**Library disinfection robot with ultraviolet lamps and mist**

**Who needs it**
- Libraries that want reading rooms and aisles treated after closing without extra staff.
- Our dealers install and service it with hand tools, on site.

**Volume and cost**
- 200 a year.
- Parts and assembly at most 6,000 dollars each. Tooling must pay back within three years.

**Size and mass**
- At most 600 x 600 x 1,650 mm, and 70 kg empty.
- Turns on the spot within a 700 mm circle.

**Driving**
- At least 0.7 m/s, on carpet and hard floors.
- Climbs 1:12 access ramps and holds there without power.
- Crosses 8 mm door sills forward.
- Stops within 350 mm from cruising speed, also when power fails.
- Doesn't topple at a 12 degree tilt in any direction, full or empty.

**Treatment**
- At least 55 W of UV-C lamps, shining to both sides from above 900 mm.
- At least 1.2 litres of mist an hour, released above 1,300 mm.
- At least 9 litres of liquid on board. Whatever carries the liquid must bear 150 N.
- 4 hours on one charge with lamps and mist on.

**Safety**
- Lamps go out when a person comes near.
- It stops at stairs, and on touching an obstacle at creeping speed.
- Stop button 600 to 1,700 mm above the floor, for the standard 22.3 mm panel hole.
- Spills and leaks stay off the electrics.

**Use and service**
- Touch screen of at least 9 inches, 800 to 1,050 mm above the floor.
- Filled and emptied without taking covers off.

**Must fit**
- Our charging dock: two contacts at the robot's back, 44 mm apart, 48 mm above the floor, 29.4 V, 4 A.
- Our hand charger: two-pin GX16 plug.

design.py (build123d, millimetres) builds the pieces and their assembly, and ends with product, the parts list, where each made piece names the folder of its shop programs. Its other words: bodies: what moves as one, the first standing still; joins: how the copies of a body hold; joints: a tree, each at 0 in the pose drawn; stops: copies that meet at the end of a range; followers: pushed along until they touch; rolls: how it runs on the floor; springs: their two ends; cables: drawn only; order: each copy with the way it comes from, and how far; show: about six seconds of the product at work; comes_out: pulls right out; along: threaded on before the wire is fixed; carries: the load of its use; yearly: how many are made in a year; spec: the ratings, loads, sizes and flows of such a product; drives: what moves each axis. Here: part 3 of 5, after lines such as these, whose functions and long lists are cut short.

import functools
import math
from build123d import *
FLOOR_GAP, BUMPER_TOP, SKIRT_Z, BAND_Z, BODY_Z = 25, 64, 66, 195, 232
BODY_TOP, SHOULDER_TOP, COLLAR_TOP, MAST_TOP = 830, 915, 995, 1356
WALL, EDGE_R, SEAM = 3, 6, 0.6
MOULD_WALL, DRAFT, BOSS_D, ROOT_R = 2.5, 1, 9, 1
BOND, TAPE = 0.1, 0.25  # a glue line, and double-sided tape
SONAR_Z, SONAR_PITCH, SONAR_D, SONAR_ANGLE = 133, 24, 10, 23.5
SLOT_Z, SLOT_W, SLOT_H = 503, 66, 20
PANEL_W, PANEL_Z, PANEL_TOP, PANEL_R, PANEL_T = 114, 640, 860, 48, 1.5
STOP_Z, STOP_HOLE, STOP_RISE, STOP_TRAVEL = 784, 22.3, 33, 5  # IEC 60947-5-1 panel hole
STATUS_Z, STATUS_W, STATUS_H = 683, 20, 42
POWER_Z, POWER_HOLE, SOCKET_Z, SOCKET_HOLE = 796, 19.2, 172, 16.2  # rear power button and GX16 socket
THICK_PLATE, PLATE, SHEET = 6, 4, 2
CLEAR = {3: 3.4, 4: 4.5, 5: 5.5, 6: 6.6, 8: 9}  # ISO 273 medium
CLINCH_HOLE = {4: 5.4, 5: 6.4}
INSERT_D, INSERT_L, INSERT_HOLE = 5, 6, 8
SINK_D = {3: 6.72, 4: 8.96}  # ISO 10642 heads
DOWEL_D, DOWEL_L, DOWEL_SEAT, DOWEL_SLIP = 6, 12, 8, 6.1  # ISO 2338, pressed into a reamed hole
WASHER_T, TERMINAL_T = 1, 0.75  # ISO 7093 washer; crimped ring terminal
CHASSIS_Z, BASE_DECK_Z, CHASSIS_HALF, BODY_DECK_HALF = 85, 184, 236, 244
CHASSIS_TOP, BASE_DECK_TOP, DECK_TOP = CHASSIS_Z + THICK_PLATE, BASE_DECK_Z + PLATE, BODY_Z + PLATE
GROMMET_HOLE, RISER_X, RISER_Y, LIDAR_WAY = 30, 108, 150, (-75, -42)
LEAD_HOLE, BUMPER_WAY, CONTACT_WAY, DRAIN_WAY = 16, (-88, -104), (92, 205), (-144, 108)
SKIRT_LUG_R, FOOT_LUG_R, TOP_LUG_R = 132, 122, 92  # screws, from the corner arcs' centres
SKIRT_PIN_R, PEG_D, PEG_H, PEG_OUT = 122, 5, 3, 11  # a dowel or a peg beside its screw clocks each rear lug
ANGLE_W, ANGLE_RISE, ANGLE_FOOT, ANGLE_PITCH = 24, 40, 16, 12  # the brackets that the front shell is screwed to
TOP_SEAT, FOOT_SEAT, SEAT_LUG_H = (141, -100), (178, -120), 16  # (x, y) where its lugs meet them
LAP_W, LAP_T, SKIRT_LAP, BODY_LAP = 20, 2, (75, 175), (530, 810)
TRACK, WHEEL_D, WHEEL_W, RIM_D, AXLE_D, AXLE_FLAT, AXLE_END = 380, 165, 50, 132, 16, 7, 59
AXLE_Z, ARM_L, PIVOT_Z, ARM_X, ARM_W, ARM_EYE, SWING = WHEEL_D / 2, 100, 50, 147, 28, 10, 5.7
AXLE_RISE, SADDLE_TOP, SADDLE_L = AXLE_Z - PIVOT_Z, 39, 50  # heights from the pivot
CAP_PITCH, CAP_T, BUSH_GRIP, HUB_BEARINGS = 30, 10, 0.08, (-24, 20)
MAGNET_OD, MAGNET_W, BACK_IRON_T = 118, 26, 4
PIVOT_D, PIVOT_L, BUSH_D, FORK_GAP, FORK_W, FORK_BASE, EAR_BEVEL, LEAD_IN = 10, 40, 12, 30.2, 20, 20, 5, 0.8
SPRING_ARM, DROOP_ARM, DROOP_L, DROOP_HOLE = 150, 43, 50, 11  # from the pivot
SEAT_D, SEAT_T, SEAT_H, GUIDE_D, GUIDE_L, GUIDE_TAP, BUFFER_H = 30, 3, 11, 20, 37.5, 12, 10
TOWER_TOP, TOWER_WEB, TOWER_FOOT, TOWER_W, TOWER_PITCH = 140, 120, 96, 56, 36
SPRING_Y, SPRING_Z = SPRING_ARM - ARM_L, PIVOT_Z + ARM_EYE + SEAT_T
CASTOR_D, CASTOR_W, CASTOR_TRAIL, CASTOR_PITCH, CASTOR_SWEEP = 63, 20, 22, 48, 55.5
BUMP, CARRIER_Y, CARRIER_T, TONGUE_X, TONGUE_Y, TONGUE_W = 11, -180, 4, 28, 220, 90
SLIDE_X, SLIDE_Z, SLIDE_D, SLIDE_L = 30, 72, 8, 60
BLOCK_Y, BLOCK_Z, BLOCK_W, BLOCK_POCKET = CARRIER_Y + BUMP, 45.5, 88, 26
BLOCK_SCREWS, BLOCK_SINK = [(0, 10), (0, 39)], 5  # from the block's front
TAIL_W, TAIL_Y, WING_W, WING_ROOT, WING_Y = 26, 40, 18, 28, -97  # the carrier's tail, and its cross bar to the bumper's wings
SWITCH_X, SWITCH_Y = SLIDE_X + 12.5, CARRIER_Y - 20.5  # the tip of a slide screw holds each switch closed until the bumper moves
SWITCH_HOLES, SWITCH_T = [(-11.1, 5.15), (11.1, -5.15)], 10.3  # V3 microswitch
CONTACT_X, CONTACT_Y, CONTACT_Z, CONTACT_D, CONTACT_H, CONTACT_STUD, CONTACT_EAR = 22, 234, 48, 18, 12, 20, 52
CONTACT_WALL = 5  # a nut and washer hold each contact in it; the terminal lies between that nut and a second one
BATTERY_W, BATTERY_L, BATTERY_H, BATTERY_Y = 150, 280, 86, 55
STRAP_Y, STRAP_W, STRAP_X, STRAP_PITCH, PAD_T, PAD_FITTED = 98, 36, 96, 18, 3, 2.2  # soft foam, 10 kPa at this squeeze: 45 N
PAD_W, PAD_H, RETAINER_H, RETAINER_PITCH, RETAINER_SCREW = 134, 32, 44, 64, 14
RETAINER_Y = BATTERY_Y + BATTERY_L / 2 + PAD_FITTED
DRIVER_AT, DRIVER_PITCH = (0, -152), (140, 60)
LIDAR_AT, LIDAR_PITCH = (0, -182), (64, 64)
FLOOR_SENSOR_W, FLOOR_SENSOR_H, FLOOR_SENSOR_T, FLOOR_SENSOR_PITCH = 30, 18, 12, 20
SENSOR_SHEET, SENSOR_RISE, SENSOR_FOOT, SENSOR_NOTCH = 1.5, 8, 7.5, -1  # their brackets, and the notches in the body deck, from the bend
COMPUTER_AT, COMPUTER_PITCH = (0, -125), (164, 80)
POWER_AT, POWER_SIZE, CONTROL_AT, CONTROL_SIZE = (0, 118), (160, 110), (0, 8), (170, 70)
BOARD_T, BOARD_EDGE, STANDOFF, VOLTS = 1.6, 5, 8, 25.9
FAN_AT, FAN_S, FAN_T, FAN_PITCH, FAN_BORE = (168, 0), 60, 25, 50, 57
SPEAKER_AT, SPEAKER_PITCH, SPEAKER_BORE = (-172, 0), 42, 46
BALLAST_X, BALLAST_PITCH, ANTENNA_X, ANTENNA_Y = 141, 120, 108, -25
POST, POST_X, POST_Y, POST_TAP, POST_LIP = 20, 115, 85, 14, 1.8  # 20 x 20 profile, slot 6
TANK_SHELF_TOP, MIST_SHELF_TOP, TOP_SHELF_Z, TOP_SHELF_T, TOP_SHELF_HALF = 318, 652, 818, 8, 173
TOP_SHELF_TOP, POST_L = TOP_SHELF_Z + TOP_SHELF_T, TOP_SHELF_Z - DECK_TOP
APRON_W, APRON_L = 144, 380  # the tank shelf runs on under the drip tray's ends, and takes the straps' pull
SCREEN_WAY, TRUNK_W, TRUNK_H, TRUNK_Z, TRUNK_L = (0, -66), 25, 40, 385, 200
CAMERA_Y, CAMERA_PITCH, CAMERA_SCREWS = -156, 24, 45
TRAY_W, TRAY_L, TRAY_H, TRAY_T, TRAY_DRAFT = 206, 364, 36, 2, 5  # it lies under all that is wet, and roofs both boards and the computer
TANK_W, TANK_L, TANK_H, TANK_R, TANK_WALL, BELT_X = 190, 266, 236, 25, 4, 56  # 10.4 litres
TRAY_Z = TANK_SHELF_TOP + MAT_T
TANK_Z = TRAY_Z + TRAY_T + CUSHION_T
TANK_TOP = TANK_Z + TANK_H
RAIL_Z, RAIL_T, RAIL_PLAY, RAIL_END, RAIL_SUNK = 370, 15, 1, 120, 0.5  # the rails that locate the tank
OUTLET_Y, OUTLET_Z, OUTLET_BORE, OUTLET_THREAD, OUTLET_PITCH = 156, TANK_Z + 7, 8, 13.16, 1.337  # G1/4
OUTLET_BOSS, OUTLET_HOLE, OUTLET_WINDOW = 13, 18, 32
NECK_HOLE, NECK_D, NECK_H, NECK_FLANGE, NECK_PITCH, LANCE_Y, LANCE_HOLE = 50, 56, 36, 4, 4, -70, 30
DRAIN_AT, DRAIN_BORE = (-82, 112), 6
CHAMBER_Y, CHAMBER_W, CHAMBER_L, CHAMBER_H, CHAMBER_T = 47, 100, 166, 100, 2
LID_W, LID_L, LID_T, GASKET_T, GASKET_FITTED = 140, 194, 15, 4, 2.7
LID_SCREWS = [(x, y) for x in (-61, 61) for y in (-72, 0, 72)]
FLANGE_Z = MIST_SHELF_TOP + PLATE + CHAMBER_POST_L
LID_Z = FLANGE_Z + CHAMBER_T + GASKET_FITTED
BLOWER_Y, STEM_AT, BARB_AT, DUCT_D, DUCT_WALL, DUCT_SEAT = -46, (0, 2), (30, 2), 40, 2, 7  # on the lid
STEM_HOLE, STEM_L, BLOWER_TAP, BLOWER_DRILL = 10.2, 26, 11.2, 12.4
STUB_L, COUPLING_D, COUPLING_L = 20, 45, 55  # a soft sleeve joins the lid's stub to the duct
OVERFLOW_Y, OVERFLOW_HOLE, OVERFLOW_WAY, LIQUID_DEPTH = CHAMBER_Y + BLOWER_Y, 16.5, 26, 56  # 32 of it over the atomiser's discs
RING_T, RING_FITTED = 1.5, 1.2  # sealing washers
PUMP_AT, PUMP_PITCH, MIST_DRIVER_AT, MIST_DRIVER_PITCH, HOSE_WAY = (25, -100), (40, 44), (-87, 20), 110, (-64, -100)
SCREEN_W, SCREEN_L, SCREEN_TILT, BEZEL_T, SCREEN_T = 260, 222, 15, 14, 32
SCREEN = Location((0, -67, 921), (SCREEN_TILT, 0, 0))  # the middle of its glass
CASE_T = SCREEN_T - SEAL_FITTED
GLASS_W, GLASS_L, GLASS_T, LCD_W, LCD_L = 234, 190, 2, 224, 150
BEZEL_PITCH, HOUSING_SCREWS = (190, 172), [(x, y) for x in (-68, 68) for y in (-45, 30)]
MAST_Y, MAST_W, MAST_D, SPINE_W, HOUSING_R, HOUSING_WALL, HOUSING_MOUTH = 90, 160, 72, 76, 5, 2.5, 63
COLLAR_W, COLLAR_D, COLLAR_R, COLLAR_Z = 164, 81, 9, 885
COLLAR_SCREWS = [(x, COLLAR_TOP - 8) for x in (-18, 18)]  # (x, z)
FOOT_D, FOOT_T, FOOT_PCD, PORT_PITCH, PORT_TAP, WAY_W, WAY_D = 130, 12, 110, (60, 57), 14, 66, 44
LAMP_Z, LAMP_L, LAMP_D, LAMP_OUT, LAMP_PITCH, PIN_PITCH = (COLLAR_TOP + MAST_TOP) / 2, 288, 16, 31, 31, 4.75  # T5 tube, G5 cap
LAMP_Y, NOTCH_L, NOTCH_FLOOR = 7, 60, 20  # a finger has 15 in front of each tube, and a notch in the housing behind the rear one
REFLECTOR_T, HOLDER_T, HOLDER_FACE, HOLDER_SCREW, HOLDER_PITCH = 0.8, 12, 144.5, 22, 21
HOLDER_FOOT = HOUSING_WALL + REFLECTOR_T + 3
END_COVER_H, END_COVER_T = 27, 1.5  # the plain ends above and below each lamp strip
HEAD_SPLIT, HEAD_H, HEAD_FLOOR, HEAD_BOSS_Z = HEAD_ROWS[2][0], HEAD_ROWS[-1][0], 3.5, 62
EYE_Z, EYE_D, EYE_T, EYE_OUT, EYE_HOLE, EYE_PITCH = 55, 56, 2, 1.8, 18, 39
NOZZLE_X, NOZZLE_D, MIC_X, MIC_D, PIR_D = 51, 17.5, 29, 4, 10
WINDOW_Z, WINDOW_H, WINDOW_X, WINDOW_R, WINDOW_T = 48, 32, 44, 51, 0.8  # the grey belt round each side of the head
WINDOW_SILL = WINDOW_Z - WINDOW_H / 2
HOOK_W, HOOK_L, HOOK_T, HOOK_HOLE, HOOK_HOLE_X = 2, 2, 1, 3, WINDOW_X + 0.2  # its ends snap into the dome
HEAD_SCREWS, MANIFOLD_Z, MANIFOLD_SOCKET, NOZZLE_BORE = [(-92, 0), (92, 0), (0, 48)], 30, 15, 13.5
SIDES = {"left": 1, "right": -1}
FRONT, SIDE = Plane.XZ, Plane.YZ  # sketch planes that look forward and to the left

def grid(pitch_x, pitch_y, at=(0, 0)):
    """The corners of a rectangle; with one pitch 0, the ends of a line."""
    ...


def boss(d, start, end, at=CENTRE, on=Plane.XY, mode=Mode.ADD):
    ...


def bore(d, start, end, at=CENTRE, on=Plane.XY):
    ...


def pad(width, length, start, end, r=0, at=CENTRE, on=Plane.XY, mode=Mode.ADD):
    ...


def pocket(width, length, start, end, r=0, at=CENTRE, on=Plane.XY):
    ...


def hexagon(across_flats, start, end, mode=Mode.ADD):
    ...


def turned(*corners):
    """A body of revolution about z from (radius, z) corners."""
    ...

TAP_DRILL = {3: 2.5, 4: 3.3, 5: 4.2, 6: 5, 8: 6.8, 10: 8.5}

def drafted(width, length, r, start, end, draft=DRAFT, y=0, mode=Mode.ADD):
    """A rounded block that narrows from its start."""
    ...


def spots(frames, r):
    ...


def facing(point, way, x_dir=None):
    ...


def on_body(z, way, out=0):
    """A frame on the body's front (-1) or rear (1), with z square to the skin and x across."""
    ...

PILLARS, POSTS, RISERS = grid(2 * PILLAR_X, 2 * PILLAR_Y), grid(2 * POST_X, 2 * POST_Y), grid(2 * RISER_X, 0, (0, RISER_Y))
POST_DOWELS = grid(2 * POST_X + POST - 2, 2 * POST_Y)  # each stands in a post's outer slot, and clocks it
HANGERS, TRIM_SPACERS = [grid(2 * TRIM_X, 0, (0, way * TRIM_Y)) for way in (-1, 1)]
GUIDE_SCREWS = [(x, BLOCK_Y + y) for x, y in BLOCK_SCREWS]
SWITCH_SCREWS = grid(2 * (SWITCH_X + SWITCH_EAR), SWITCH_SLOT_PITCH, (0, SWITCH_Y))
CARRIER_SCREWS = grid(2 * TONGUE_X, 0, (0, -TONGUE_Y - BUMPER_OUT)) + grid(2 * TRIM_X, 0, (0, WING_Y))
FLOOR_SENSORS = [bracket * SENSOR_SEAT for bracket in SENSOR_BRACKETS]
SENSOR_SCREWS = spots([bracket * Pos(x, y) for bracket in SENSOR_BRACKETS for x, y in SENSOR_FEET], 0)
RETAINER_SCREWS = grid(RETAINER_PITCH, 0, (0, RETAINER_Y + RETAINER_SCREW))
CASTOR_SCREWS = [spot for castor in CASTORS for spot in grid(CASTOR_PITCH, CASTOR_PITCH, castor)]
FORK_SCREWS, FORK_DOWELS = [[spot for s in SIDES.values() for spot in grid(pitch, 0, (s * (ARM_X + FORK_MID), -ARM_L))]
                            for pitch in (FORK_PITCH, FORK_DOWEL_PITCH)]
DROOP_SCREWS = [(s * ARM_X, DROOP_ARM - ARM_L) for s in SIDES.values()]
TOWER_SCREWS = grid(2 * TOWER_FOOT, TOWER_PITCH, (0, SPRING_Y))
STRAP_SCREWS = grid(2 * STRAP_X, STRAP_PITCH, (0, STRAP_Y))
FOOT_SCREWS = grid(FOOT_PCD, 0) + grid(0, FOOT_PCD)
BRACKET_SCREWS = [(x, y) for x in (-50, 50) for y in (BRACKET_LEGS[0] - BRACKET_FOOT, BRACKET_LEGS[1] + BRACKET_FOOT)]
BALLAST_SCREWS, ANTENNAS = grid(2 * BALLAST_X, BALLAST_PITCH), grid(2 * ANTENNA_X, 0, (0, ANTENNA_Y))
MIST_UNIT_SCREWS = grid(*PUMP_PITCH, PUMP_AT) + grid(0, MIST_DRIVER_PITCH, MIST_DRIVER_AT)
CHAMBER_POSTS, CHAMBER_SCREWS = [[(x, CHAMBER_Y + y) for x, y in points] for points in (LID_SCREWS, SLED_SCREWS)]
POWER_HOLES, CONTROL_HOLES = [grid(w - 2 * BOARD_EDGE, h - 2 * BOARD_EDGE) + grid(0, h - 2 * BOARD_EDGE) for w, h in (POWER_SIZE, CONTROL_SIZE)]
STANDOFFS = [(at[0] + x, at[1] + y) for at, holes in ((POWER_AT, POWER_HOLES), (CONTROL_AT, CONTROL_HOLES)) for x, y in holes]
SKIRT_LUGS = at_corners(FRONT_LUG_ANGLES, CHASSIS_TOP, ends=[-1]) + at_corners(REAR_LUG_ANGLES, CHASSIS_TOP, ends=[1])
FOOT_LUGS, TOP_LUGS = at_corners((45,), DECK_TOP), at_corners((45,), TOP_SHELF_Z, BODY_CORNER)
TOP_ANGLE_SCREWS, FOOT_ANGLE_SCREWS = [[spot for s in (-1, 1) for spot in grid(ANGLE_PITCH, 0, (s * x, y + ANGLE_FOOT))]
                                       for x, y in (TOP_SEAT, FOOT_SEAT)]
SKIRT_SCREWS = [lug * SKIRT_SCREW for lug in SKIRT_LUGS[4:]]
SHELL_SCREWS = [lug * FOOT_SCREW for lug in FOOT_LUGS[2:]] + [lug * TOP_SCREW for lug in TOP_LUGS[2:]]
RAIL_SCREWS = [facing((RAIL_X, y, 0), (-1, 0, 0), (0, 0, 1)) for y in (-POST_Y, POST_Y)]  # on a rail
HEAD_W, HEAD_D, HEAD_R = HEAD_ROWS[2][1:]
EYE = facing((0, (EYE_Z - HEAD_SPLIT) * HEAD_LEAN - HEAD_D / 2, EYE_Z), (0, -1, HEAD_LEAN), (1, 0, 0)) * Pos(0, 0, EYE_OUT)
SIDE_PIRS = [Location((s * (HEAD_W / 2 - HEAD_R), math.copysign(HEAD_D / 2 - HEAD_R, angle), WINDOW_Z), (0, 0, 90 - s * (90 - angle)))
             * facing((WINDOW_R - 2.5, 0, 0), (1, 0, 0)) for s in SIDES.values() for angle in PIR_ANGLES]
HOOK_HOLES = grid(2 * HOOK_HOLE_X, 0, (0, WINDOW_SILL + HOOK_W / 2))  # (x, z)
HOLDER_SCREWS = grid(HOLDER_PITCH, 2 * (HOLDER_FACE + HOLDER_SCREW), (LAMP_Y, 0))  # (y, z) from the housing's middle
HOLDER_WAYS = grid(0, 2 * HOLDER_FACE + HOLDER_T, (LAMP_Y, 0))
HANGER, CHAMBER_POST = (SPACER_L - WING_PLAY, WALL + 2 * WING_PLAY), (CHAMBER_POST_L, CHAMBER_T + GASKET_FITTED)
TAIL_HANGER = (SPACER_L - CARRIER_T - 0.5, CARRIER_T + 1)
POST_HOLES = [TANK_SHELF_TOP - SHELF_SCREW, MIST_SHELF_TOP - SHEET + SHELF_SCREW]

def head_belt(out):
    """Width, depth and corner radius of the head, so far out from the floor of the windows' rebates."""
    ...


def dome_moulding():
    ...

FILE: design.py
def make_head_dome():
    with BuildPart() as dome:
        add(dome_moulding())
        bore(EYE_HOLE, -2 * WALL, 0, on=Plane(EYE))
        with Locations(*[EYE * Pos(x, y, -EYE_T) for x, y in grid(EYE_PITCH, 0)]):
            CounterSinkHole(CLEAR[3] / 2, SINK_D[3] / 2, 2 * WALL, 90)
        for sensor in SIDE_PIRS:
            bore(PIR_D + 2 * BOND, -2, 5, on=Plane(sensor))
        for way in (-1, 1):
            bore(HOOK_HOLE, way * (HEAD_D / 2 - 2 * WALL), way * HEAD_D / 2, HOOK_HOLES, FRONT)
    return dome.part


def window_body(out):
    with BuildPart() as body:
        drafted(*head_belt(out), WINDOW_SILL, WINDOW_SILL + WINDOW_H, DRAFT / 2)
        split(bisect_by=Plane((WINDOW_X + HOOK_T, 0, WINDOW_SILL), z_dir=(1, 0, -math.tan(math.radians(DRAFT)))))
    return body.part


def make_sensor_window():
    """Moulded in the infrared grade of polyethylene that PIR lenses are made of, whose grey pigment passes body heat, 8 to 14 um."""
    with BuildPart() as window:
        add(window_body(BOND + WINDOW_T))
        add(window_body(BOND), mode=Mode.SUBTRACT)
        pad(HOOK_T + BOND, HOOK_L, WINDOW_SILL, WINDOW_SILL + HOOK_W,
            at=grid(0, head_belt(WINDOW_T)[1] - HOOK_L, (WINDOW_X + (HOOK_T + BOND) / 2, 0)))
    return window.part


def make_eye_window():
    with BuildPart() as window:
        boss(EYE_D, 0, EYE_T)
    return window.part


# ---- Circuit boards
def bare_board(size, holes):
    with BuildPart() as board:
        pad(*size, 0, BOARD_T)
        bore(3.2, 0, BOARD_T, holes)
    return board.part


def make_power_board():
    return bare_board(POWER_SIZE, POWER_HOLES)


def make_control_board():
    return bare_board(CONTROL_SIZE, CONTROL_HOLES)


# ---- Bought: the hub motor. Its origin is the wheel's middle, z points outward and the axle's flat faces +x
def make_hub_motor_axle():
    shoulder = ARM_X + ARM_W / 2 - TRACK / 2
    with BuildPart() as axle:
        turned((0, -AXLE_END), (AXLE_D / 2 - 0.8, -AXLE_END), (AXLE_D / 2, 0.8 - AXLE_END), (AXLE_D / 2, shoulder), (10, shoulder), (10, 32), (0, 32))
        pocket(4, AXLE_D, -AXLE_END, shoulder, at=[(AXLE_FLAT + 2, 0)])
        bore(8, -AXLE_END, 0)  # the lead leaves through it
    return axle.part


def make_hub_motor_stator():
    with BuildPart() as stator:
        turned((10, -8), (16, -8), (16, -2), (34, -2), (34, -13), (54, -13), (54, 13), (34, 13), (34, 2), (16, 2), (16, 8), (10, 8))
        with PolarLocations(48, 27):
            Box(16, 3.5, 30, mode=Mode.SUBTRACT)
    return stator.part


def ring(inside, outside, start, end):
    with BuildPart() as part:
        boss(outside, start, end)
        bore(inside, start, end)
    return part.part


def make_hub_motor_encoder():
    return ring(20, 60, -10, -8)


def make_hub_motor_magnets():
    return ring(110, MAGNET_OD, -MAGNET_W / 2, MAGNET_W / 2)


def make_hub_motor_back_iron():
    """A steel ring, cast into the rotor, through which the magnets' flux returns."""
    return ring(MAGNET_OD, MAGNET_OD + 2 * BACK_IRON_T, -MAGNET_W / 2, MAGNET_W / 2)


def make_hub_motor_bearing():
    return ring(20.06, 42, 0, 12)  # 6004-2RS


def make_hub_motor_brake():
    with BuildPart() as brake:
        turned((10, 10), (30, 10), (30, 14), (43, 14), (43, 32), (26, 32), (26, 18), (10, 18))
    return brake.part


def make_hub_motor_lining():
    return ring(56, 86, 32.3, 34)


def make_hub_motor_rotor():
    with BuildPart() as rotor:
        turned((0, 34), (19, 34), (19, 32), (21, 32), (21, 20), (25, 20), (25, 34), (44, 34), (45, 19), (59, 19), (59, -21), (RIM_D / 2, -21),
               (RIM_D / 2, 23), (48, 23), (47, 35), (45, 37), (0, 37))
        add(make_hub_motor_back_iron(), mode=Mode.SUBTRACT)
    return rotor.part


def make_hub_motor_cover():
    with BuildPart() as cover:
        turned((11, -26), (27, -26), (30, -24), (RIM_D / 2, -24), (RIM_D / 2, -21), (27, -21), (25, -12), (21, -12), (21, -24), (11, -24))
    return cover.part


def make_drive_tyre():
    with BuildPart() as tyre:
        boss(WHEEL_D, -WHEEL_W / 2, WHEEL_W / 2)
        fillet(tyre.edges().filter_by(GeomType.CIRCLE), 9)
        bore(RIM_D, -WHEEL_W, WHEEL_W)
        with Locations((0, 0, -8), (0, 0, 8)):
            Torus(WHEEL_D / 2, 1.5, mode=Mode.SUBTRACT)
    return tyre.part


# ---- Bought: the castor. Its plate's top is z = 0, and its wheel trails at +y
CASTOR_AXLE = (CASTOR_TRAIL, CASTOR_D / 2 - CHASSIS_Z)


def make_castor_plate():
    with BuildPart() as plate:
        pad(60, 60, -2, 0, 5)
        turned((0, -2), (14.5, -2), (18.5, -5.6), (4, -5.6), (4, -12.2), (5.8, -12.2), (3.6, -14), (0, -14))  # upper race and king pin
        bore(6.2, -2, 0, grid(CASTOR_PITCH, CASTOR_PITCH))
    return plate.part


def make_castor_fork():
    y, z = CASTOR_AXLE
    with BuildPart() as fork:
        with BuildSketch(SIDE) as cheek:
            Polygon((-20, -10), (-20, -18), (y - 6, z - 8), (y + 9, z - 8), (20, -10), align=None)
            fillet(cheek.vertices().group_by(Axis.Y)[0], 6)
        extrude(amount=14.5, both=True)
        pocket(25, 100, -CHASSIS_Z, -12)
        turned((0, -10), (20, -10), (18.5, -6), (0, -6))  # lower race
        bore(8.2, -13, 0)
        boss(6, -15, 15, [CASTOR_AXLE], SIDE)
        for s in (-1, 1):
            boss(10, s * 14.5, s * 17.5, [CASTOR_AXLE], SIDE)
    return fork.part


def make_castor_wheel():
    with BuildPart() as wheel:
        boss(CASTOR_D, -CASTOR_W / 2, CASTOR_W / 2, [CASTOR_AXLE], SIDE)
        fillet(wheel.edges().filter_by(GeomType.CIRCLE), 3)
        for s in (-1, 1):
            bore(44, s * 4, s * CASTOR_W, [CASTOR_AXLE], SIDE)
        boss(15, -12.3, 12.3, [CASTOR_AXLE], SIDE)
        bore(6.2, -CASTOR_W, CASTOR_W, [CASTOR_AXLE], SIDE)
    return wheel.part


# ---- Bought: small mechanical parts
def shoulder_screw(d, length, thread, stud, head, head_h):
    """ISO 7379: the shoulder seats on z = 0."""
    with BuildPart() as screw:
        boss(thread, -stud, -2.5)
        boss(TAP_DRILL[thread] - 0.5, -2.5, 0)
        boss(d - 0.03, 0, length)
        boss(head, length, length + head_h)
        chamfer(screw.edges().group_by(Axis.Z)[0] + screw.edges().group_by(Axis.Z)[-1], 0.6)
        hexagon(d / 2, length + 2, length + head_h, Mode.SUBTRACT)
    return screw.part


def make_pivot_screw():
    return shoulder_screw(PIVOT_D, PIVOT_L, 8, 13, 16, 7)


def make_slide_screw():
    return shoulder_screw(SLIDE_D, SLIDE_L, 6, 11, 13, 5.5)


def make_droop_screw():
    return shoulder_screw(SLIDE_D, DROOP_L, 6, 11, 13, 5.5)


def make_pivot_bush():
    inside, outside = PIVOT_D / 2 + 0.02, (BUSH_D + BUSH_GRIP) / 2
    with BuildPart() as bush:
        turned((inside, 1), (9, 1), (9, 0), (outside, 0), (outside, -8.2), (outside - 0.5, -9), (inside, -9))
    return bush.part


def make_bump_stop():
    with BuildPart() as buffer:
        turned((0, -1.5), (7.5, -1.5), (6.3, -BUFFER_H), (0, -BUFFER_H))
    return buffer.part


def make_bump_stop_stud():
    with BuildPart() as stud:
        boss(15, -1.5, 0)
        boss(4, 0, 10)
    return stud.part


def make_grommet(hole, panel):
    r = hole / 2
    with BuildPart() as part:
        turned((r - 2.5, -2), (r + 0.5, -2), (r + 1.5, 0), (r, 0), (r, panel), (r + 3, panel), (r + 2, panel + 2), (r - 2.5, panel + 2))
    return part.part


def make_cable_sleeve():
    return ring(7, 10.3, -9, 0)


def make_cable_trunking():
    """Slotted channel with its cover; its back, at y = 0, lies on a post."""
    with BuildPart() as trunking:
        pad(TRUNK_W, TRUNK_H, 0, TRUNK_L, 1, [(0, TRUNK_H / 2)])
        pocket(TRUNK_W - 3, TRUNK_H - 3, 0, TRUNK_L, at=[(0, TRUNK_H / 2)])
        pocket(TRUNK_H - 14, 6, -TRUNK_W, TRUNK_W, at=[(TRUNK_H / 2 + 2, z) for z in range(20, TRUNK_L, 20)], on=SIDE)
    return trunking.part

def make_ring_terminal():
    with BuildPart() as terminal:
        boss(8, 0, TERMINAL_T)
        pad(8, 2.8, 0, TERMINAL_T, at=[(4, 0)])
        boss(4.3, 7, 17, [(0, 2.2)], SIDE)
        bore(5.3, 0, TERMINAL_T)
    return terminal.part


def make_standoff():
    with BuildPart() as standoff:
        hexagon(5.5, 0, STANDOFF)
        boss(3, -6, 0)
        bore(3, STANDOFF - 6, STANDOFF)
    return standoff.part


def make_tank_strap():
    """A webbing loop round tank, drip tray and shelf, with its cam buckle behind."""
    apron, rim, wall = TANK_SHELF_TOP - TANK_Z, Vector(0, TRAY_L / 2, TRAY_Z + TRAY_H - TANK_Z), Vector(0, TANK_L / 2, TANK_H - TANK_R - 2)
    with BuildPart() as strap:
        for grow, mode in ((1.2, Mode.ADD), (0, Mode.SUBTRACT)):
            side = [(APRON_L / 2 + grow, apron - SHEET - grow), (APRON_L / 2 + grow, apron), (rim.Y + grow, rim.Z), (wall.Y + grow, wall.Z),
                    (wall.Y + grow, TANK_H + grow)]
            with BuildSketch(SIDE) as loop:
                Polygon(*side, *[(-y, z) for y, z in reversed(side)], align=None)
                fillet(loop.vertices().group_by(Axis.Y)[-1], TANK_R + grow)
            extrude(amount=12.5, both=True, mode=mode)
        pad(30, 24, 0, 8.5, 3, on=Plane((rim + wall) / 2, (1, 0, 0), (wall - rim).cross(Vector(1, 0, 0))))
    return strap.part


def make_hammer_nut():
    """For the 6 mm slot of a 20 mm profile, which runs along x; its shoulders, at z = 0, bear under the slot's lips."""
    with BuildPart() as nut:
        pad(5.8, 10, -3.1, 0)
        chamfer(nut.edges().filter_by(Axis.X).group_by(Axis.Z)[0], 1.4)
        boss(5.8, 0, 1.3)
        bore(4, -4, 2)
    return nut.part


# ---- Bought: liquid and mist
def make_filler_neck():
    with BuildPart() as neck:
        turned((22, -4), (NECK_HOLE / 2 - 0.1, -4), (NECK_HOLE / 2 - 0.1, 0), (33, 0), (33, NECK_FLANGE), (NECK_D / 2, NECK_FLANGE),
               (NECK_D / 2, NECK_H), (22, NECK_H))
    return neck.part


def make_filler_cap():
    with BuildPart() as cap:
        boss(NECK_D + 9, -14, 4)
        fillet(cap.edges().group_by(Axis.Z)[-1], 2)
        with PolarLocations(NECK_D / 2 + 6, 12):
            Cylinder(3, 40, mode=Mode.SUBTRACT)
        bore(NECK_D, -14, 0)
        bore(1.5, 0, 4)  # vent
    return cap.part


def make_suction_lance():
    depth = TANK_H - TANK_WALL - 4
    with BuildPart() as lance:
        boss(40, 0, 8)
        boss(8, -depth, 20)
        boss(24, 30 - depth, 55 - depth)  # float, which rides the whole stem
        boss(20, -depth, 16 - depth)  # foot filter
        bore(4, -depth, 20)
    return lance.part


def make_lance_bung():
    with BuildPart() as bung:
        turned((4, 0), (LANCE_HOLE / 2 + 0.4, 0), (LANCE_HOLE / 2 + 0.4, -7), (LANCE_HOLE / 2 - 1, -10), (4, -10))
    return bung.part


def make_drain_spigot():
    with BuildPart() as spigot:
        turned((DRAIN_BORE / 2, 0), (8, 0), (8, -1.5), (4, -1.5), (4, -16), (DRAIN_BORE / 2, -16))
    return spigot.part


def make_outlet_boss():
    with BuildPart() as outlet:
        boss(18, 0, OUTLET_BOSS)
        bore(OUTLET_BORE, 0, OUTLET_BOSS)
        bore(OUTLET_THREAD, 2, OUTLET_BOSS)
    return outlet.part


def make_drain_coupling():
    with BuildPart() as coupling:
        turned((0, -10), (OUTLET_THREAD / 2 - 1, -10), (OUTLET_THREAD / 2, -9), (OUTLET_THREAD / 2, 17), (9, 17), (9, 23), (11, 23), (11, 39),
               (10, 40), (0, 40))
        hexagon(19, 17, 23)
        bore(OUTLET_BORE, -10, 22)
        bore(12, 25, 40)
    return coupling.part


def make_duct_coupling():
    return ring(DUCT_D - 1, COUPLING_D, 0, COUPLING_L)


def make_overflow_sleeve():
    """Sits in the mist shelf, whose top is z = 0. The standpipe plugs in from above, and the hose to the tank from below."""
    r = LEAD_HOLE / 2
    with BuildPart() as sleeve:
        turned((6.5, 1), (r + 3, 1), (r + 3, 0), (r, 0), (r, -SHEET), (r + 1.5, -SHEET), (r - 0.5, -6), (r - 0.5, -22), (5.5, -22), (5.5, 0))
    return sleeve.part


def make_pump():
    with BuildPart() as pump:
        pad(PUMP_PITCH[0] + 12, PUMP_PITCH[1] + 12, 0, 3, 4)
        pad(30, 24, 3, 10)
        boss(32, -20, 40, [(0, 22)], SIDE)
        pad(34, 36, -50, -20, 6, [(0, 22)], SIDE)
        boss(7, -62, -50, [(0, 22)], SIDE)  # inlet
        boss(7, 38, 50, [(-35, 0)])  # outlet
        bore(CLEAR[4], 0, 3, grid(*PUMP_PITCH))
    return pump.part


def make_hose_barb():
    with BuildPart() as barb:
        hexagon(11, 0, 5)
        boss(6, -12, 0)
        boss(9, 5, 16)
        boss(7, 0, 16, [(0, 11)], SIDE)
        bore(3, -12, 13)
        bore(3.5, 0, 16, [(0, 11)], SIDE)
    return barb.part


def make_standpipe():
    """Its rim sets the level in the mist chamber, whose floor is z = 0. A weep hole empties the chamber into the tank once the pump stops."""
    with BuildPart() as pipe:
        turned((4, -12), (5, -12), (5.8, -11), (5.8, -5.5), (8, -5.5), (8, RING_FITTED), (12, RING_FITTED), (12, 4), (7, 4), (7, LIQUID_DEPTH),
               (5.5, LIQUID_DEPTH), (5.5, 0), (4, -4))
        bore(1.5, 0, 8, [(0, 5)], SIDE)
    return pipe.part


def make_standpipe_nut():
    return panel_nut(16, 20)


def make_standpipe_seal():
    return ring(16, 24, 0, RING_T)


def make_atomiser_seal():
    return ring(10, 16, -RING_T, 0)


def make_atomiser():
    """Hangs from the lid by its stem, which holds its lead and level probe; the lid's underside is z = 0."""
    with BuildPart() as atomiser:
        pad(66, 90, -99, -79, 10, [(0, 20)])
        bore(20, -81, -79, [(x, y) for x in (-19, 19) for y in (-8, 20, 48)])
        boss(16, -79, -RING_FITTED)
        boss(10, -RING_FITTED, STEM_L)
    return atomiser.part


def make_fan_frame():
    with BuildPart() as frame:
        pad(FAN_S, FAN_S, 0, FAN_T, 4)
        bore(FAN_BORE, 0, FAN_T)
        boss(26, 0, 3)
        pad(FAN_BORE + 1, 4, 0, 3)
        pad(4, FAN_BORE + 1, 0, 3)
        boss(8, 3, 16)
        bore(4.3, 0, FAN_T, grid(FAN_PITCH, FAN_PITCH))
    return frame.part


def make_fan_rotor():
    with BuildPart() as rotor:
        with Locations(*[Rot(0, 0, 360 * k / 7) * Location((20, 0, 14), (55, 0, 0)) for k in range(7)]):
            Box(20, 19, 1.2)
        boss(FAN_BORE - 2, 0, FAN_T, mode=Mode.INTERSECT)
        boss(26, 3.4, FAN_T - 0.5)
        bore(8.1, 3, 16.1)
    return rotor.part


# ---- Bought: electrics
def make_battery():
    with BuildPart() as battery:
        pad(BATTERY_W, BATTERY_L, 0, BATTERY_H)
        fillet(battery.edges(), 4)
        pad(22, 12, BATTERY_W / 2, BATTERY_W / 2 + 6, 2, [(RISER_Y - BATTERY_Y, 40)], SIDE)  # keyed socket
        pad(80, 56, 48, 56, 8, [(0, BATTERY_L / 2)])  # pull handle
        pocket(66, 21, 48, 56, 3, [(0, BATTERY_L / 2 + 10.5)])
    return battery.part


def flanged_case(size, flange, holes, fins=0):
    """An electronics case on a 3 mm mounting flange."""
    width, length, height = size
    with BuildPart() as case:
        pad(*flange, 0, 3, 3)
        pad(width, length, 3, height, 3)
        if fins:
            pocket(4, length, height - 7, height, at=[(8 * (k - (fins - 1) / 2), 0) for k in range(fins)])
        bore(CLEAR[4], 0, 3, holes)
    return case.part


def make_motor_driver():
    with BuildPart() as driver:
        add(flanged_case((128, 96, 32), (150, 96), grid(*DRIVER_PITCH), 7))
        pad(14, 36, 32, 42, 1, grid(100, 44))  # plug-in terminals
    return driver.part


def make_computer():
    with BuildPart() as computer:
        add(flanged_case((150, 110, 46), (176, 100), grid(*COMPUTER_PITCH), 17))
        pocket(13, 7, -49, -55, at=[(x, 28) for x in range(-60, 61, 20)], on=FRONT)  # ports
    return computer.part


def make_ballast():
    return flanged_case((38, 106, 28), (38, 132), grid(0, BALLAST_PITCH))


def make_atomiser_driver():
    return flanged_case((26, 96, 42), (26, 122), grid(0, MIST_DRIVER_PITCH), 2)


def make_antenna():
    with BuildPart() as antenna:
        turned((0, -10), (3, -10), (3, 0), (6, 0), (6, 6), (4.5, 44), (3, 46), (0, 46))
    return antenna.part


def make_lidar():
    with BuildPart() as lidar:
        pad(77, 77, 0, 4, 8)
        turned((0, 4), (37, 4), (37, 19), (35, 21), (33, 37), (31, 39), (0, 39))
        bore(CLEAR[3], 0, 4, grid(*LIDAR_PITCH))
    return lidar.part


def make_depth_camera():
    with BuildPart() as camera:
        pad(90, 25, 0, 25, 8)
        pad(SLOT_W - 2, SLOT_H - 2, 25, 31, 4)
        bore(9, 30.5, 31, [(-22, 0), (0, 0), (22, 0)])
        bore(3, 0, 6, grid(CAMERA_SCREWS, 0))
    return camera.part


def make_head_camera():
    with BuildPart() as camera:
        pad(48, 20, -5, 0, 6)
        boss(28, -24, 0)
        boss(16, 0, 2)
        bore(3, -5, 0, grid(EYE_PITCH, 0))
    return camera.part


def make_sonar():
    with BuildPart() as sonar:
        boss(SONAR_D, -5, 0.3, grid(0, SONAR_PITCH))
        pad(18, 42, -15, -WALL - 0.4, 3)
    return sonar.part


def make_floor_sensor():
    with BuildPart() as sensor:
        pad(FLOOR_SENSOR_W, FLOOR_SENSOR_H, 0, FLOOR_SENSOR_T, 3)
        bore(8, FLOOR_SENSOR_T - 0.5, FLOOR_SENSOR_T, grid(12, 0))  # lenses
        bore(3, 0, 6, grid(FLOOR_SENSOR_PITCH, 0))
    return sensor.part


def make_presence_sensor():
    with BuildPart() as sensor:
        boss(PIR_D, -7, 2)
        fillet(sensor.edges().group_by(Axis.Z)[-1], 2)
    return sensor.part


def make_microphone():
    with BuildPart() as capsule:
        boss(MIC_D, -3.5, -0.3)
    return capsule.part


def make_touch_screen():
    with BuildPart() as screen:
        pad(GLASS_W, GLASS_L, -GLASS_T, 0, 3)
        pad(LCD_W, LCD_L, -9, -GLASS_T, 1)
        pad(110, 76, -20, -9, 3)  # its computer
    return screen.part


def make_status_lamp():
    with BuildPart() as lamp:
        with BuildSketch(Plane.XY.offset(-WALL - 1)):
            SlotOverall(STATUS_H - 0.4, STATUS_W - 0.2, rotation=90)
        extrude(amount=WALL + PANEL_T + 1.6)
        pad(26, 50, -12, -WALL - 0.4, 4)
    return lamp.part


def make_speaker():
    with BuildPart() as speaker:
        pad(52, 52, 0, 2, 5)
        turned((0, 2), (24, 2), (15, 18), (20, 18), (20, 32), (0, 32))
        Cone(22, 8, 12, align=(Align.CENTER, Align.CENTER, Align.MIN), mode=Mode.SUBTRACT)
        bore(CLEAR[3], 0, 2, grid(SPEAKER_PITCH, SPEAKER_PITCH))
    return speaker.part


def make_uv_lamp():
    with BuildPart() as lamp:
        boss(LAMP_D, -LAMP_L / 2, LAMP_L / 2)
        chamfer(lamp.edges().filter_by(GeomType.CIRCLE), 1)
        boss(2.4, -LAMP_L / 2 - 7, LAMP_L / 2 + 7, grid(0, PIN_PITCH))
    return lamp.part


def make_lamp_holder():
    """Twin G5 holder: the pins slide in through a slot, and a quarter turn locks them."""
    out = LAMP_OUT - HOUSING_WALL - REFLECTOR_T
    with BuildPart() as holder:
        pad(out + 9, LAMP_PITCH + 14, 0, HOLDER_T, 2, [((out + 9) / 2, 0)])
        pad(3, 36, HOLDER_T, HOLDER_SCREW + 6, at=[(1.5, 0)])
        bore(PIN_PITCH + 2.4, 0, 8, grid(0, LAMP_PITCH, (out, 0)))
        pocket(10, 2.8, 0, 8, at=grid(0, LAMP_PITCH, (out + 5, 0)))
        bore(CLEAR[3], 0, 3, grid(HOLDER_PITCH, 0, (0, HOLDER_SCREW)), SIDE)
    return holder.part


def make_stop_button_body():
    with BuildPart() as body:
        boss(29.5, 0, 11)
        fillet(body.edges().group_by(Axis.Z)[-1], 1.2)
        boss(22, -13, 0)
        bore(18.3, 5, 11)
    return body.part


def make_stop_button_head():
    with BuildPart() as head:
        boss(40, 11 + STOP_TRAVEL, STOP_RISE)
        fillet(head.edges().group_by(Axis.Z)[-1], 9)
        fillet(head.edges().group_by(Axis.Z)[0], 1.5)
        boss(18, 5.2 + STOP_TRAVEL, STOP_RISE - 2)
    return head.part


def make_stop_button_nut():
    with BuildPart() as nut:
        boss(29, -6, 0)
        with PolarLocations(14.5, 12):
            Cylinder(1.5, 14, mode=Mode.SUBTRACT)
        bore(22, -6, 0)
    return nut.part


def make_stop_button_contacts():
    with BuildPart() as contacts:
        pad(29.5, 29.5, -19, -13, 2)
        pad(9.7, 38, -47, -19, at=grid(10, 0))
    return contacts.part


def make_power_button_body():
    with BuildPart() as body:
        turned((0, -30), (8.5, -30), (8.5, -16), (9.5, -16), (9.5, 0), (11, 0), (10, 2), (7.3, 2), (7.3, -5), (0, -5))
        pad(0.5, 2.8, -37, -30, at=[(-4.75, 0), (0, 0), (4.75, 0)])
    return body.part


def make_power_button():
    with BuildPart() as button:
        boss(14.5, -2.5, 2.3)
    return button.part


def panel_nut(thread, across_flats):
    with BuildPart() as nut:
        hexagon(across_flats, -3, 0)
        bore(thread, -3, 0)
    return nut.part


def make_power_button_nut():
    return panel_nut(19, 22)


def make_charge_socket():
    with BuildPart() as socket:
        turned((0, -12), (8, -12), (8, 0), (9.5, 0), (9.5, 2), (8, 2), (8, 6), (6.3, 6), (6.3, -4), (0, -4))
        boss(2, -17, 4, grid(6, 0))
    return socket.part


def make_charge_socket_nut():
    return panel_nut(16, 19)


SWITCH_HINGE, SWITCH_SWING, SWITCH_HELD = (-11.5, 8.2), 6.8, 5.9  # the lever's whole swing, and how far the bumper holds it in


def make_bumper_switch():
    with BuildPart() as body:
        pad(27.8, 15.9, 0, SWITCH_T, 1)
        for z in (0, SWITCH_T - 2.4):
            pad(3, 2, z, z + 2.4, at=[(SWITCH_HINGE[0], 8.15)])
        bore(1.6, 1, SWITCH_T - 1, [SWITCH_HINGE])
        bore(3.1, 0, SWITCH_T, SWITCH_HOLES)
        bore(4, -2, -9, [(6.3, SWITCH_T / 2)], FRONT)
        pad(9, 0.5, 2.75, 7.55, at=[(17.4, 4.5), (17.4, -1.5)])  # terminals
        pad(0.5, 9, 2.75, 7.55, at=[(-9, -11.45)])
    return body.part


def make_bumper_switch_lever():
    with BuildPart() as lever:
        boss(1.4, 1.1, SWITCH_T - 1.1, [SWITCH_HINGE])
        with Locations(Location((*SWITCH_HINGE, SWITCH_T / 2), (0, 0, SWITCH_SWING)) * Pos(13, 0.65)):
            Box(26, 0.5, 4.4)
        boss(3, -6.85, -10.85, [(6.3, SWITCH_T / 2)], FRONT)  # plunger
    return lever.part


# ---- Bought: fasteners
SCREW_HEADS = {"ISO4762": {3: (5.5, 3, 2.5), 4: (7, 4, 3), 5: (8.5, 5, 4), 6: (10, 6, 5), 8: (13, 8, 6)},  # diameter, height, key
               "ISO7380": {3: (5.7, 1.65, 2), 4: (7.6, 2.2, 2.5), 5: (9.5, 2.75, 3), 6: (10.5, 3.3, 4)},
               "ISO10642": {3: (SINK_D[3], 0, 2), 4: (SINK_D[4], 0, 2.5)}}
NUTS = {5: (8, 4.7), 6: (10, 5.2), 10: (16, 8.4)}  # ISO 4032
LOCK_COLLARS = {5: (7.5, 6.4, 6.2), 6: (9.4, 8, 7)}  # ISO 7040: diameters at foot and top, and the nut's height


@functools.cache
def make_fastener(size):
    standard, numbers = size.split()
    d, length = (*map(float, numbers.lstrip("M").split("x")), 0)[:2]
    with BuildPart() as part:
        if standard in SCREW_HEADS:
            head, height, key = SCREW_HEADS[standard][d]
            crown = {"ISO4762": [(d / 2, 0), (head / 2, 0), (head / 2, 0.9 * height), (0.45 * head, height)],
                     "ISO7380": [(d / 2, 0), (head / 2, 0), (head / 2, 0.2 * height), (0.4 * head, 0.65 * height), (0.25 * head, height)],
                     "ISO10642": [(d / 2, (d - head) / 2), (head / 2, 0)]}[standard]
            turned((0, -length), (0.4 * d, -length), (d / 2, 0.1 * d - length), *crown, (0, height))
            hexagon(key, 0.4 * height or -0.4 * d, height, Mode.SUBTRACT)
        elif standard == "ISO4032":
            hexagon(NUTS[d][0], 0, NUTS[d][1])
        elif standard == "ISO7040":
            foot, top, height = LOCK_COLLARS[d]
            hexagon(NUTS[d][0], 0, NUTS[d][1])
            turned((0, NUTS[d][1]), (foot / 2, NUTS[d][1]), (top / 2, height), (0, height))
        elif standard == "CLINCH":
            boss(CLINCH_HOLE[d], -0.9, 0)
            boss({4: 7.9, 5: 8.7}[d], 0, 2)
        elif standard == "ISO2338":
            boss(d, 0, length)
            chamfer(part.edges().filter_by(GeomType.CIRCLE), d / 10)
        else:
            boss(INSERT_D, -length, 0)
        if standard not in (*SCREW_HEADS, "ISO2338"):
            bore(d, -10, 10)
    return part.part


def make_large_washer(d):
    """ISO 7093."""
    return ring(d + 0.3, 3 * d, 0, WASHER_T)


# ---- Where the copies stand
UP, DOWN, AHEAD, BEHIND = (0, 0, 1), (0, 0, -1), (0, -1, 0), (0, 1, 0)
FLIP = Rot(180, 0, 0)


def above(points, z, frame=Location()):
    return [frame * Pos(x, y, z) for x, y in points]


def below(points, z, frame=Location()):
    return [place * FLIP for place in above(points, z, frame)]


def both_sides(x, y, z):
    """Left and right, each with its own +x pointing outward."""
    return [Location((s * x, y, z), (0, 0, 90 - 90 * s)) for s in SIDES.values()]


OUTWARD = SIDE.location  # turns z along a frame's +x
ARMS = [Pos(s * ARM_X, -ARM_L, PIVOT_Z) for s in SIDES.values()]
CAPS = [arm * Pos(0, ARM_L, AXLE_RISE + AXLE_FLAT + CAP_T) for arm in ARMS]
FORKS, TOWERS = [fork * FLIP for fork in both_sides(ARM_X, -ARM_L, CHASSIS_Z)], both_sides(ARM_X, SPRING_Y, CHASSIS_TOP)
WHEELS = [facing((s * TRACK / 2, 0, AXLE_Z), (s, 0, 0), UP) for s in SIDES.values()]
SPRINGS = [(s * ARM_X, SPRING_Y) for s in SIDES.values()]
SLIDES = [facing((s * SLIDE_X, CARRIER_Y, SLIDE_Z), BEHIND) for s in SIDES.values()]
SWITCH_BLOCKS, BUMPER_SWITCHES = [[facing((s * SWITCH_X, SWITCH_Y, top - (1 - s) * t / 2), (0, 0, -s), (-s, 0, 0)) for s in SIDES.values()]
                                  for top, t in ((CHASSIS_Z, THICK_PLATE), (CHASSIS_Z - THICK_PLATE, SWITCH_T))]
SWITCH_LEVERS = [at * Pos(*SWITCH_HINGE) * Rot(0, 0, -SWITCH_HELD) * Pos(*SWITCH_HINGE).inverse() for at in BUMPER_SWITCHES]
RAILS = [Location((0, 0, RAIL_Z), (0, 90 - 90 * s, 0)) for s in SIDES.values()]
SHELL_BRACKETS = [Location((s * x, y, z), (0, turn, 0)) for (x, y), z, turn in ((FOOT_SEAT, DECK_TOP, 0), (TOP_SEAT, TOP_SHELF_Z, 180))
                  for s in (-1, 1)]
CONTACTS = [facing((s * CONTACT_X, CONTACT_Y, CONTACT_Z), BEHIND) for s in SIDES.values()]
TERMINALS = [facing((s * CONTACT_X, CONTACT_Y - CONTACT_WALL - WASHER_T - NUTS[5][1], CONTACT_Z), AHEAD, UP) for s in SIDES.values()]
BATTERY_PADS = [Pos(0, STRAP_Y, CHASSIS_TOP + SHEET + BATTERY_H + PAD_FITTED - PAD_T),
                facing((0, RETAINER_Y, CHASSIS_TOP + RETAINER_H - PAD_H / 2 - 2), AHEAD, (1, 0, 0))]
TRUNKS = [Location((s * (POST_X + (POST - TRUNK_W) / 2), way * (POST_Y - POST / 2), TRUNK_Z), (0, 0, 90 + 90 * way)) for s, way in grid(2, 2)]
STANDPIPE = Pos(0, OVERFLOW_Y, FLANGE_Z - CHAMBER_H + CHAMBER_T)
LID, HEAD = Pos(0, CHAMBER_Y, LID_Z), Pos(0, MAST_Y, MAST_TOP)
MAST_FOOT = Pos(0, MAST_Y, TOP_SHELF_TOP)
FANS = [Pos(*FAN_AT, DECK_TOP), LID * Pos(0, BLOWER_Y, LID_T)]
HOUSINGS = [Location((s * SPINE_W / 2, MAST_Y, LAMP_Z), (0, 90 - 90 * s, 0)) for s in SIDES.values()]
HOLDERS = [housing * Pos(HOUSING_WALL + REFLECTOR_T, LAMP_Y) * end * Pos(0, 0, HOLDER_FACE) for housing in HOUSINGS for end in (FLIP, Location())]
LAMPS = [housing * Pos(x, y, 0) for housing in HOUSINGS for x, y in grid(0, LAMP_PITCH, (LAMP_OUT, LAMP_Y))]
LAMP_COVERS = [place for housing in HOUSINGS for place in above(grid(0, 2 * (HOLDER_FACE + HOLDER_SCREW)), HOLDER_FOOT, housing * OUTWARD)]
DEPTH_CAMERA = facing((0, CAMERA_Y, SLOT_Z), AHEAD, (1, 0, 0))
STOP, POWER = on_body(STOP_Z, -1, PANEL_T + BOND), on_body(POWER_Z, 1)
GROMMETS = above(RISERS, BASE_DECK_Z) + above(RISERS + [LIDAR_WAY], BODY_Z)
HOSE_GROMMETS = [Pos(0, OVERFLOW_Y, TANK_TOP - TANK_WALL), Pos(*DRAIN_WAY, BASE_DECK_Z), Pos(*DRAIN_WAY, BODY_Z)]
SLEEVES = [place for housing in HOUSINGS for place in above(HOLDER_WAYS, HOUSING_WALL + REFLECTOR_T, housing * OUTWARD)]
BOARD_Z = DECK_TOP + STANDOFF


def laps(span, half, lean):
    z = sum(span) / 2
    return [facing((s * half(z), 0, z), (s, 0, lean), BEHIND) * Pos(0, 0, -WALL - LAP_T - TAPE) for s in SIDES.values()]


def through_posts(heights, posts=POSTS):
    return [facing((x + math.copysign(POST / 2, x), y, z), (x, 0, 0), UP) for x, y in posts for z in heights]


def sunk(places, depth, flip=Location()):
    return [place * Pos(0, 0, -depth) * flip for place in places]


# Each fixing: its standard part and its places, with z pointing the way it is drawn out.
# Screws into metal have a locking patch, and the mist unit's are stainless; they are listed by their size alone
DOWEL = f"ISO2338 {DOWEL_D}x{DOWEL_L}"
FIXINGS = {
    "castors": ("ISO7380 M6x8", below(CASTOR_SCREWS, CHASSIS_Z - 2)),
    "pillars": ("ISO4762 M8x20", below(PILLARS, CHASSIS_Z)),
    "bumper guide": ("ISO4762 M5x40", below(GUIDE_SCREWS, BLOCK_Z + BLOCK_SINK)),
    "bumper switches": ("ISO4762 M3x16", below(spots([at * Pos(x, y) for at in BUMPER_SWITCHES for x, y in SWITCH_HOLES], 0),
                                               CHASSIS_Z - THICK_PLATE - SWITCH_T)),
    "switch blocks": ("ISO7380 M5x12", below(SWITCH_SCREWS, CHASSIS_Z - THICK_PLATE - WASHER_T)),
    "sensor brackets": ("ISO7380 M3x6", above(SENSOR_SCREWS, DECK_TOP + SENSOR_SHEET)),
    "tail hanger": ("ISO10642 M4x12", above([(0, TAIL_Y)], CHASSIS_TOP)),
    "carrier tail": ("ISO7380 M4x8", below([(0, TAIL_Y)], CHASSIS_Z - sum(TAIL_HANGER) - WASHER_T)),
    "slide nuts": ("ISO7040 M6", sunk(SLIDES, CARRIER_T, FLIP)),
    "front bumper": ("ISO7380 M4x8", below(CARRIER_SCREWS, FLOOR_GAP)),
    "front bumper ends": ("ISO7380 M4x8", below(HANGERS, CHASSIS_Z - sum(HANGER) - WASHER_T)),
    "rear bumper": ("ISO7380 M4x10", below(grid(2 * TONGUE_X, 0, (0, TONGUE_Y)), FLOOR_GAP)),
    "rear bumper ends": ("ISO7380 M4x12", below(TRIM_SPACERS, FLOOR_GAP)),
    "bumper spacers": ("ISO7380 M4x12", above(HANGERS + TRIM_SPACERS, CHASSIS_TOP)),
    "contact block": ("ISO7380 M4x10", below(grid(2 * CONTACT_EAR, 0, (0, TONGUE_Y)), CHASSIS_Z - 6)),
    "contact nuts": ("ISO4032 M5", sunk(TERMINALS, NUTS[5][1])),
    "terminal nuts": ("ISO7040 M5", sunk(TERMINALS, -TERMINAL_T)),
    "motor driver": ("ISO7380 M4x8", above(grid(*DRIVER_PITCH, DRIVER_AT), CHASSIS_TOP + 3)),
    "battery strap": ("ISO7380 M5x10", above(STRAP_SCREWS, CHASSIS_TOP + 2 * SHEET)),
    "battery retainer": ("ISO7380 M5x10", above(RETAINER_SCREWS, CHASSIS_TOP + PLATE)),
    "droop nuts": ("ISO4032 M6", above(DROOP_SCREWS, CHASSIS_TOP)),
    "skirt dowels": (DOWEL, above(spots(SKIRT_LUGS[4:], SKIRT_PIN_R), CHASSIS_Z)),
    "post dowels": (DOWEL, above(POST_DOWELS, BODY_Z)),
    "towers": ("ISO4762 M6x12", above(TOWER_SCREWS, CHASSIS_TOP + THICK_PLATE)),
    "lidar": ("ISO7380 M3x8", above(grid(*LIDAR_PITCH, LIDAR_AT), BASE_DECK_TOP + 4)),
    "post feet": ("ISO7380 M5x16", below(POSTS, BODY_Z)),
    "body deck": ("ISO4762 M8x20", above(PILLARS, DECK_TOP)),
    "boards": ("ISO7380 M3x6", above(STANDOFFS, BOARD_Z + BOARD_T)),
    "computer": ("ISO7380 M4x8", above(grid(*COMPUTER_PITCH, COMPUTER_AT), DECK_TOP + 3)),
    "speaker": ("ISO7380 M3x6", above(grid(SPEAKER_PITCH, SPEAKER_PITCH, SPEAKER_AT), DECK_TOP + 2)),
    "fan": ("ISO4762 M4x30", above(grid(FAN_PITCH, FAN_PITCH), FAN_T, FANS[0])),
    "blower": ("ISO4762 M4x35", above(grid(FAN_PITCH, FAN_PITCH), FAN_T, FANS[1])),
    "tank shelf": ("ISO7380 M5x25", sunk(through_posts(POST_HOLES[:1]), -WASHER_T)),
    "mist shelf": ("ISO7380 M5x25", sunk(through_posts(POST_HOLES[1:]), -WASHER_T)),
    "camera bracket": ("ISO7380 M4x8", sunk(through_posts([SLOT_Z - CAMERA_PITCH / 2, SLOT_Z + CAMERA_PITCH / 2], POSTS[::2]), -SHEET - WASHER_T)),
    "tank rails": ("ISO10642 M4x14", sunk([rail * screw for rail in RAILS for screw in RAIL_SCREWS], RAIL_SUNK)),
    "depth camera": ("ISO7380 M3x6", below(grid(CAMERA_SCREWS, 0), -SHEET, DEPTH_CAMERA)),
    "mist units": ("ISO7380 M4x8", above(MIST_UNIT_SCREWS, MIST_SHELF_TOP + 3)),
    "chamber posts": ("ISO10642 M4x12", below(CHAMBER_POSTS, MIST_SHELF_TOP)),
    "chamber plate": ("ISO7380 M4x10", above(CHAMBER_SCREWS, MIST_SHELF_TOP + PLATE)),
    "atomiser": ("ISO4032 M10", above([STEM_AT], LID_T, LID)),
    "chamber lid": ("ISO4762 M4x20", above(LID_SCREWS, LID_T, LID)),
    "top shelf": ("ISO7380 M5x16", above(POSTS, TOP_SHELF_TOP)),
    "ballasts": ("ISO7380 M4x8", below(BALLAST_SCREWS, TOP_SHELF_Z - 3)),
    "top brackets": ("ISO7380 M4x8", below(TOP_ANGLE_SCREWS, TOP_SHELF_Z - SHEET)),
    "foot brackets": ("ISO7380 M4x8", above(FOOT_ANGLE_SCREWS, DECK_TOP + SHEET)),
    "front shell": ("ISO7380 M4x8", [bracket * facing((0, SHEET, ANGLE_RISE), BEHIND) for bracket in SHELL_BRACKETS]),
    "foot lugs": ("ISO7380 M4x10", below(spots(FOOT_LUGS[2:], FOOT_LUG_R), BODY_Z)),
    "rear lugs": ("ISO7380 M4x12", below(spots(TOP_LUGS[2:], TOP_LUG_R), TOP_SHELF_Z - 6)),
    "screen bracket": ("ISO7380 M4x8", above(BRACKET_SCREWS, TOP_SHELF_TOP + SHEET)),
    "screen housing": ("ISO7380 M4x12", above(HOUSING_SCREWS, WALL - CASE_T, SCREEN)),

    "bezel": ("ISO7380 M4x8", above(grid(*BEZEL_PITCH), MOULD_WALL - BEZEL_T, SCREEN)),
    "spine": ("ISO4762 M5x16", below(grid(*PORT_PITCH), 6, MAST_FOOT)),
    "mast foot": ("ISO4762 M6x20", above(FOOT_SCREWS, FOOT_T, MAST_FOOT)),
    "collar": ("ISO7380 M3x6", [facing((x, MAST_Y + COLLAR_D / 2 - (z - COLLAR_Z - 2) * math.tan(math.radians(DRAFT)), z), BEHIND)
                                for x, z in COLLAR_SCREWS]),
    "head base": ("ISO7380 M5x16", above(grid(*PORT_PITCH), HEAD_FLOOR, HEAD)),
    "head dome": ("ISO7380 M4x10", below(HEAD_SCREWS, HEAD_BOSS_Z - WALL, HEAD)),
    "head camera": ("ISO10642 M3x8", above(grid(EYE_PITCH, 0), -EYE_T, HEAD * EYE)),
    "rear shell": ("ISO7380 M4x10", SHELL_SCREWS),
    "rear skirt": ("ISO7380 M4x8", SKIRT_SCREWS),
}
for k, end in enumerate(("front", "rear")):
    FIXINGS[f"{end} skirt lugs"] = ("ISO7380 M4x10", below(spots(SKIRT_LUGS[4 * k:4 * k + 4], SKIRT_LUG_R), CHASSIS_Z))
for k, side in enumerate(SIDES):
    FIXINGS[f"{side} axle cap"] = ("ISO4762 M6x20", above(grid(0, CAP_PITCH), 0, CAPS[k]))
    FIXINGS[f"{side} seat"] = ("ISO4762 M4x16", above([(0, SPRING_ARM)], ARM_EYE + SEAT_H - 5, ARMS[k]))
    FIXINGS[f"{side} dowels"] = (DOWEL, above(FORK_DOWELS[2 * k:2 * k + 2], CHASSIS_Z - DOWEL_SEAT + 0.5))
    FIXINGS[f"{side} guide"] = ("ISO7380 M6x16", above(SPRINGS[k:k + 1], TOWER_TOP))
    FIXINGS[f"{side} pivot block"] = ("ISO4762 M6x20", above(FORK_SCREWS[2 * k:2 * k + 2], CHASSIS_TOP))
    FIXINGS[f"{side} lamp holders"] = ("ISO4762 M3x12", above(HOLDER_SCREWS, HOLDER_FOOT + END_COVER_T, HOUSINGS[k] * OUTWARD))
for k, sensor in enumerate(FLOOR_SENSORS, 1):
    FIXINGS[f"floor sensor {k}"] = ("ISO7380 M3x6", below(grid(FLOOR_SENSOR_PITCH, 0), -SENSOR_SHEET, sensor))
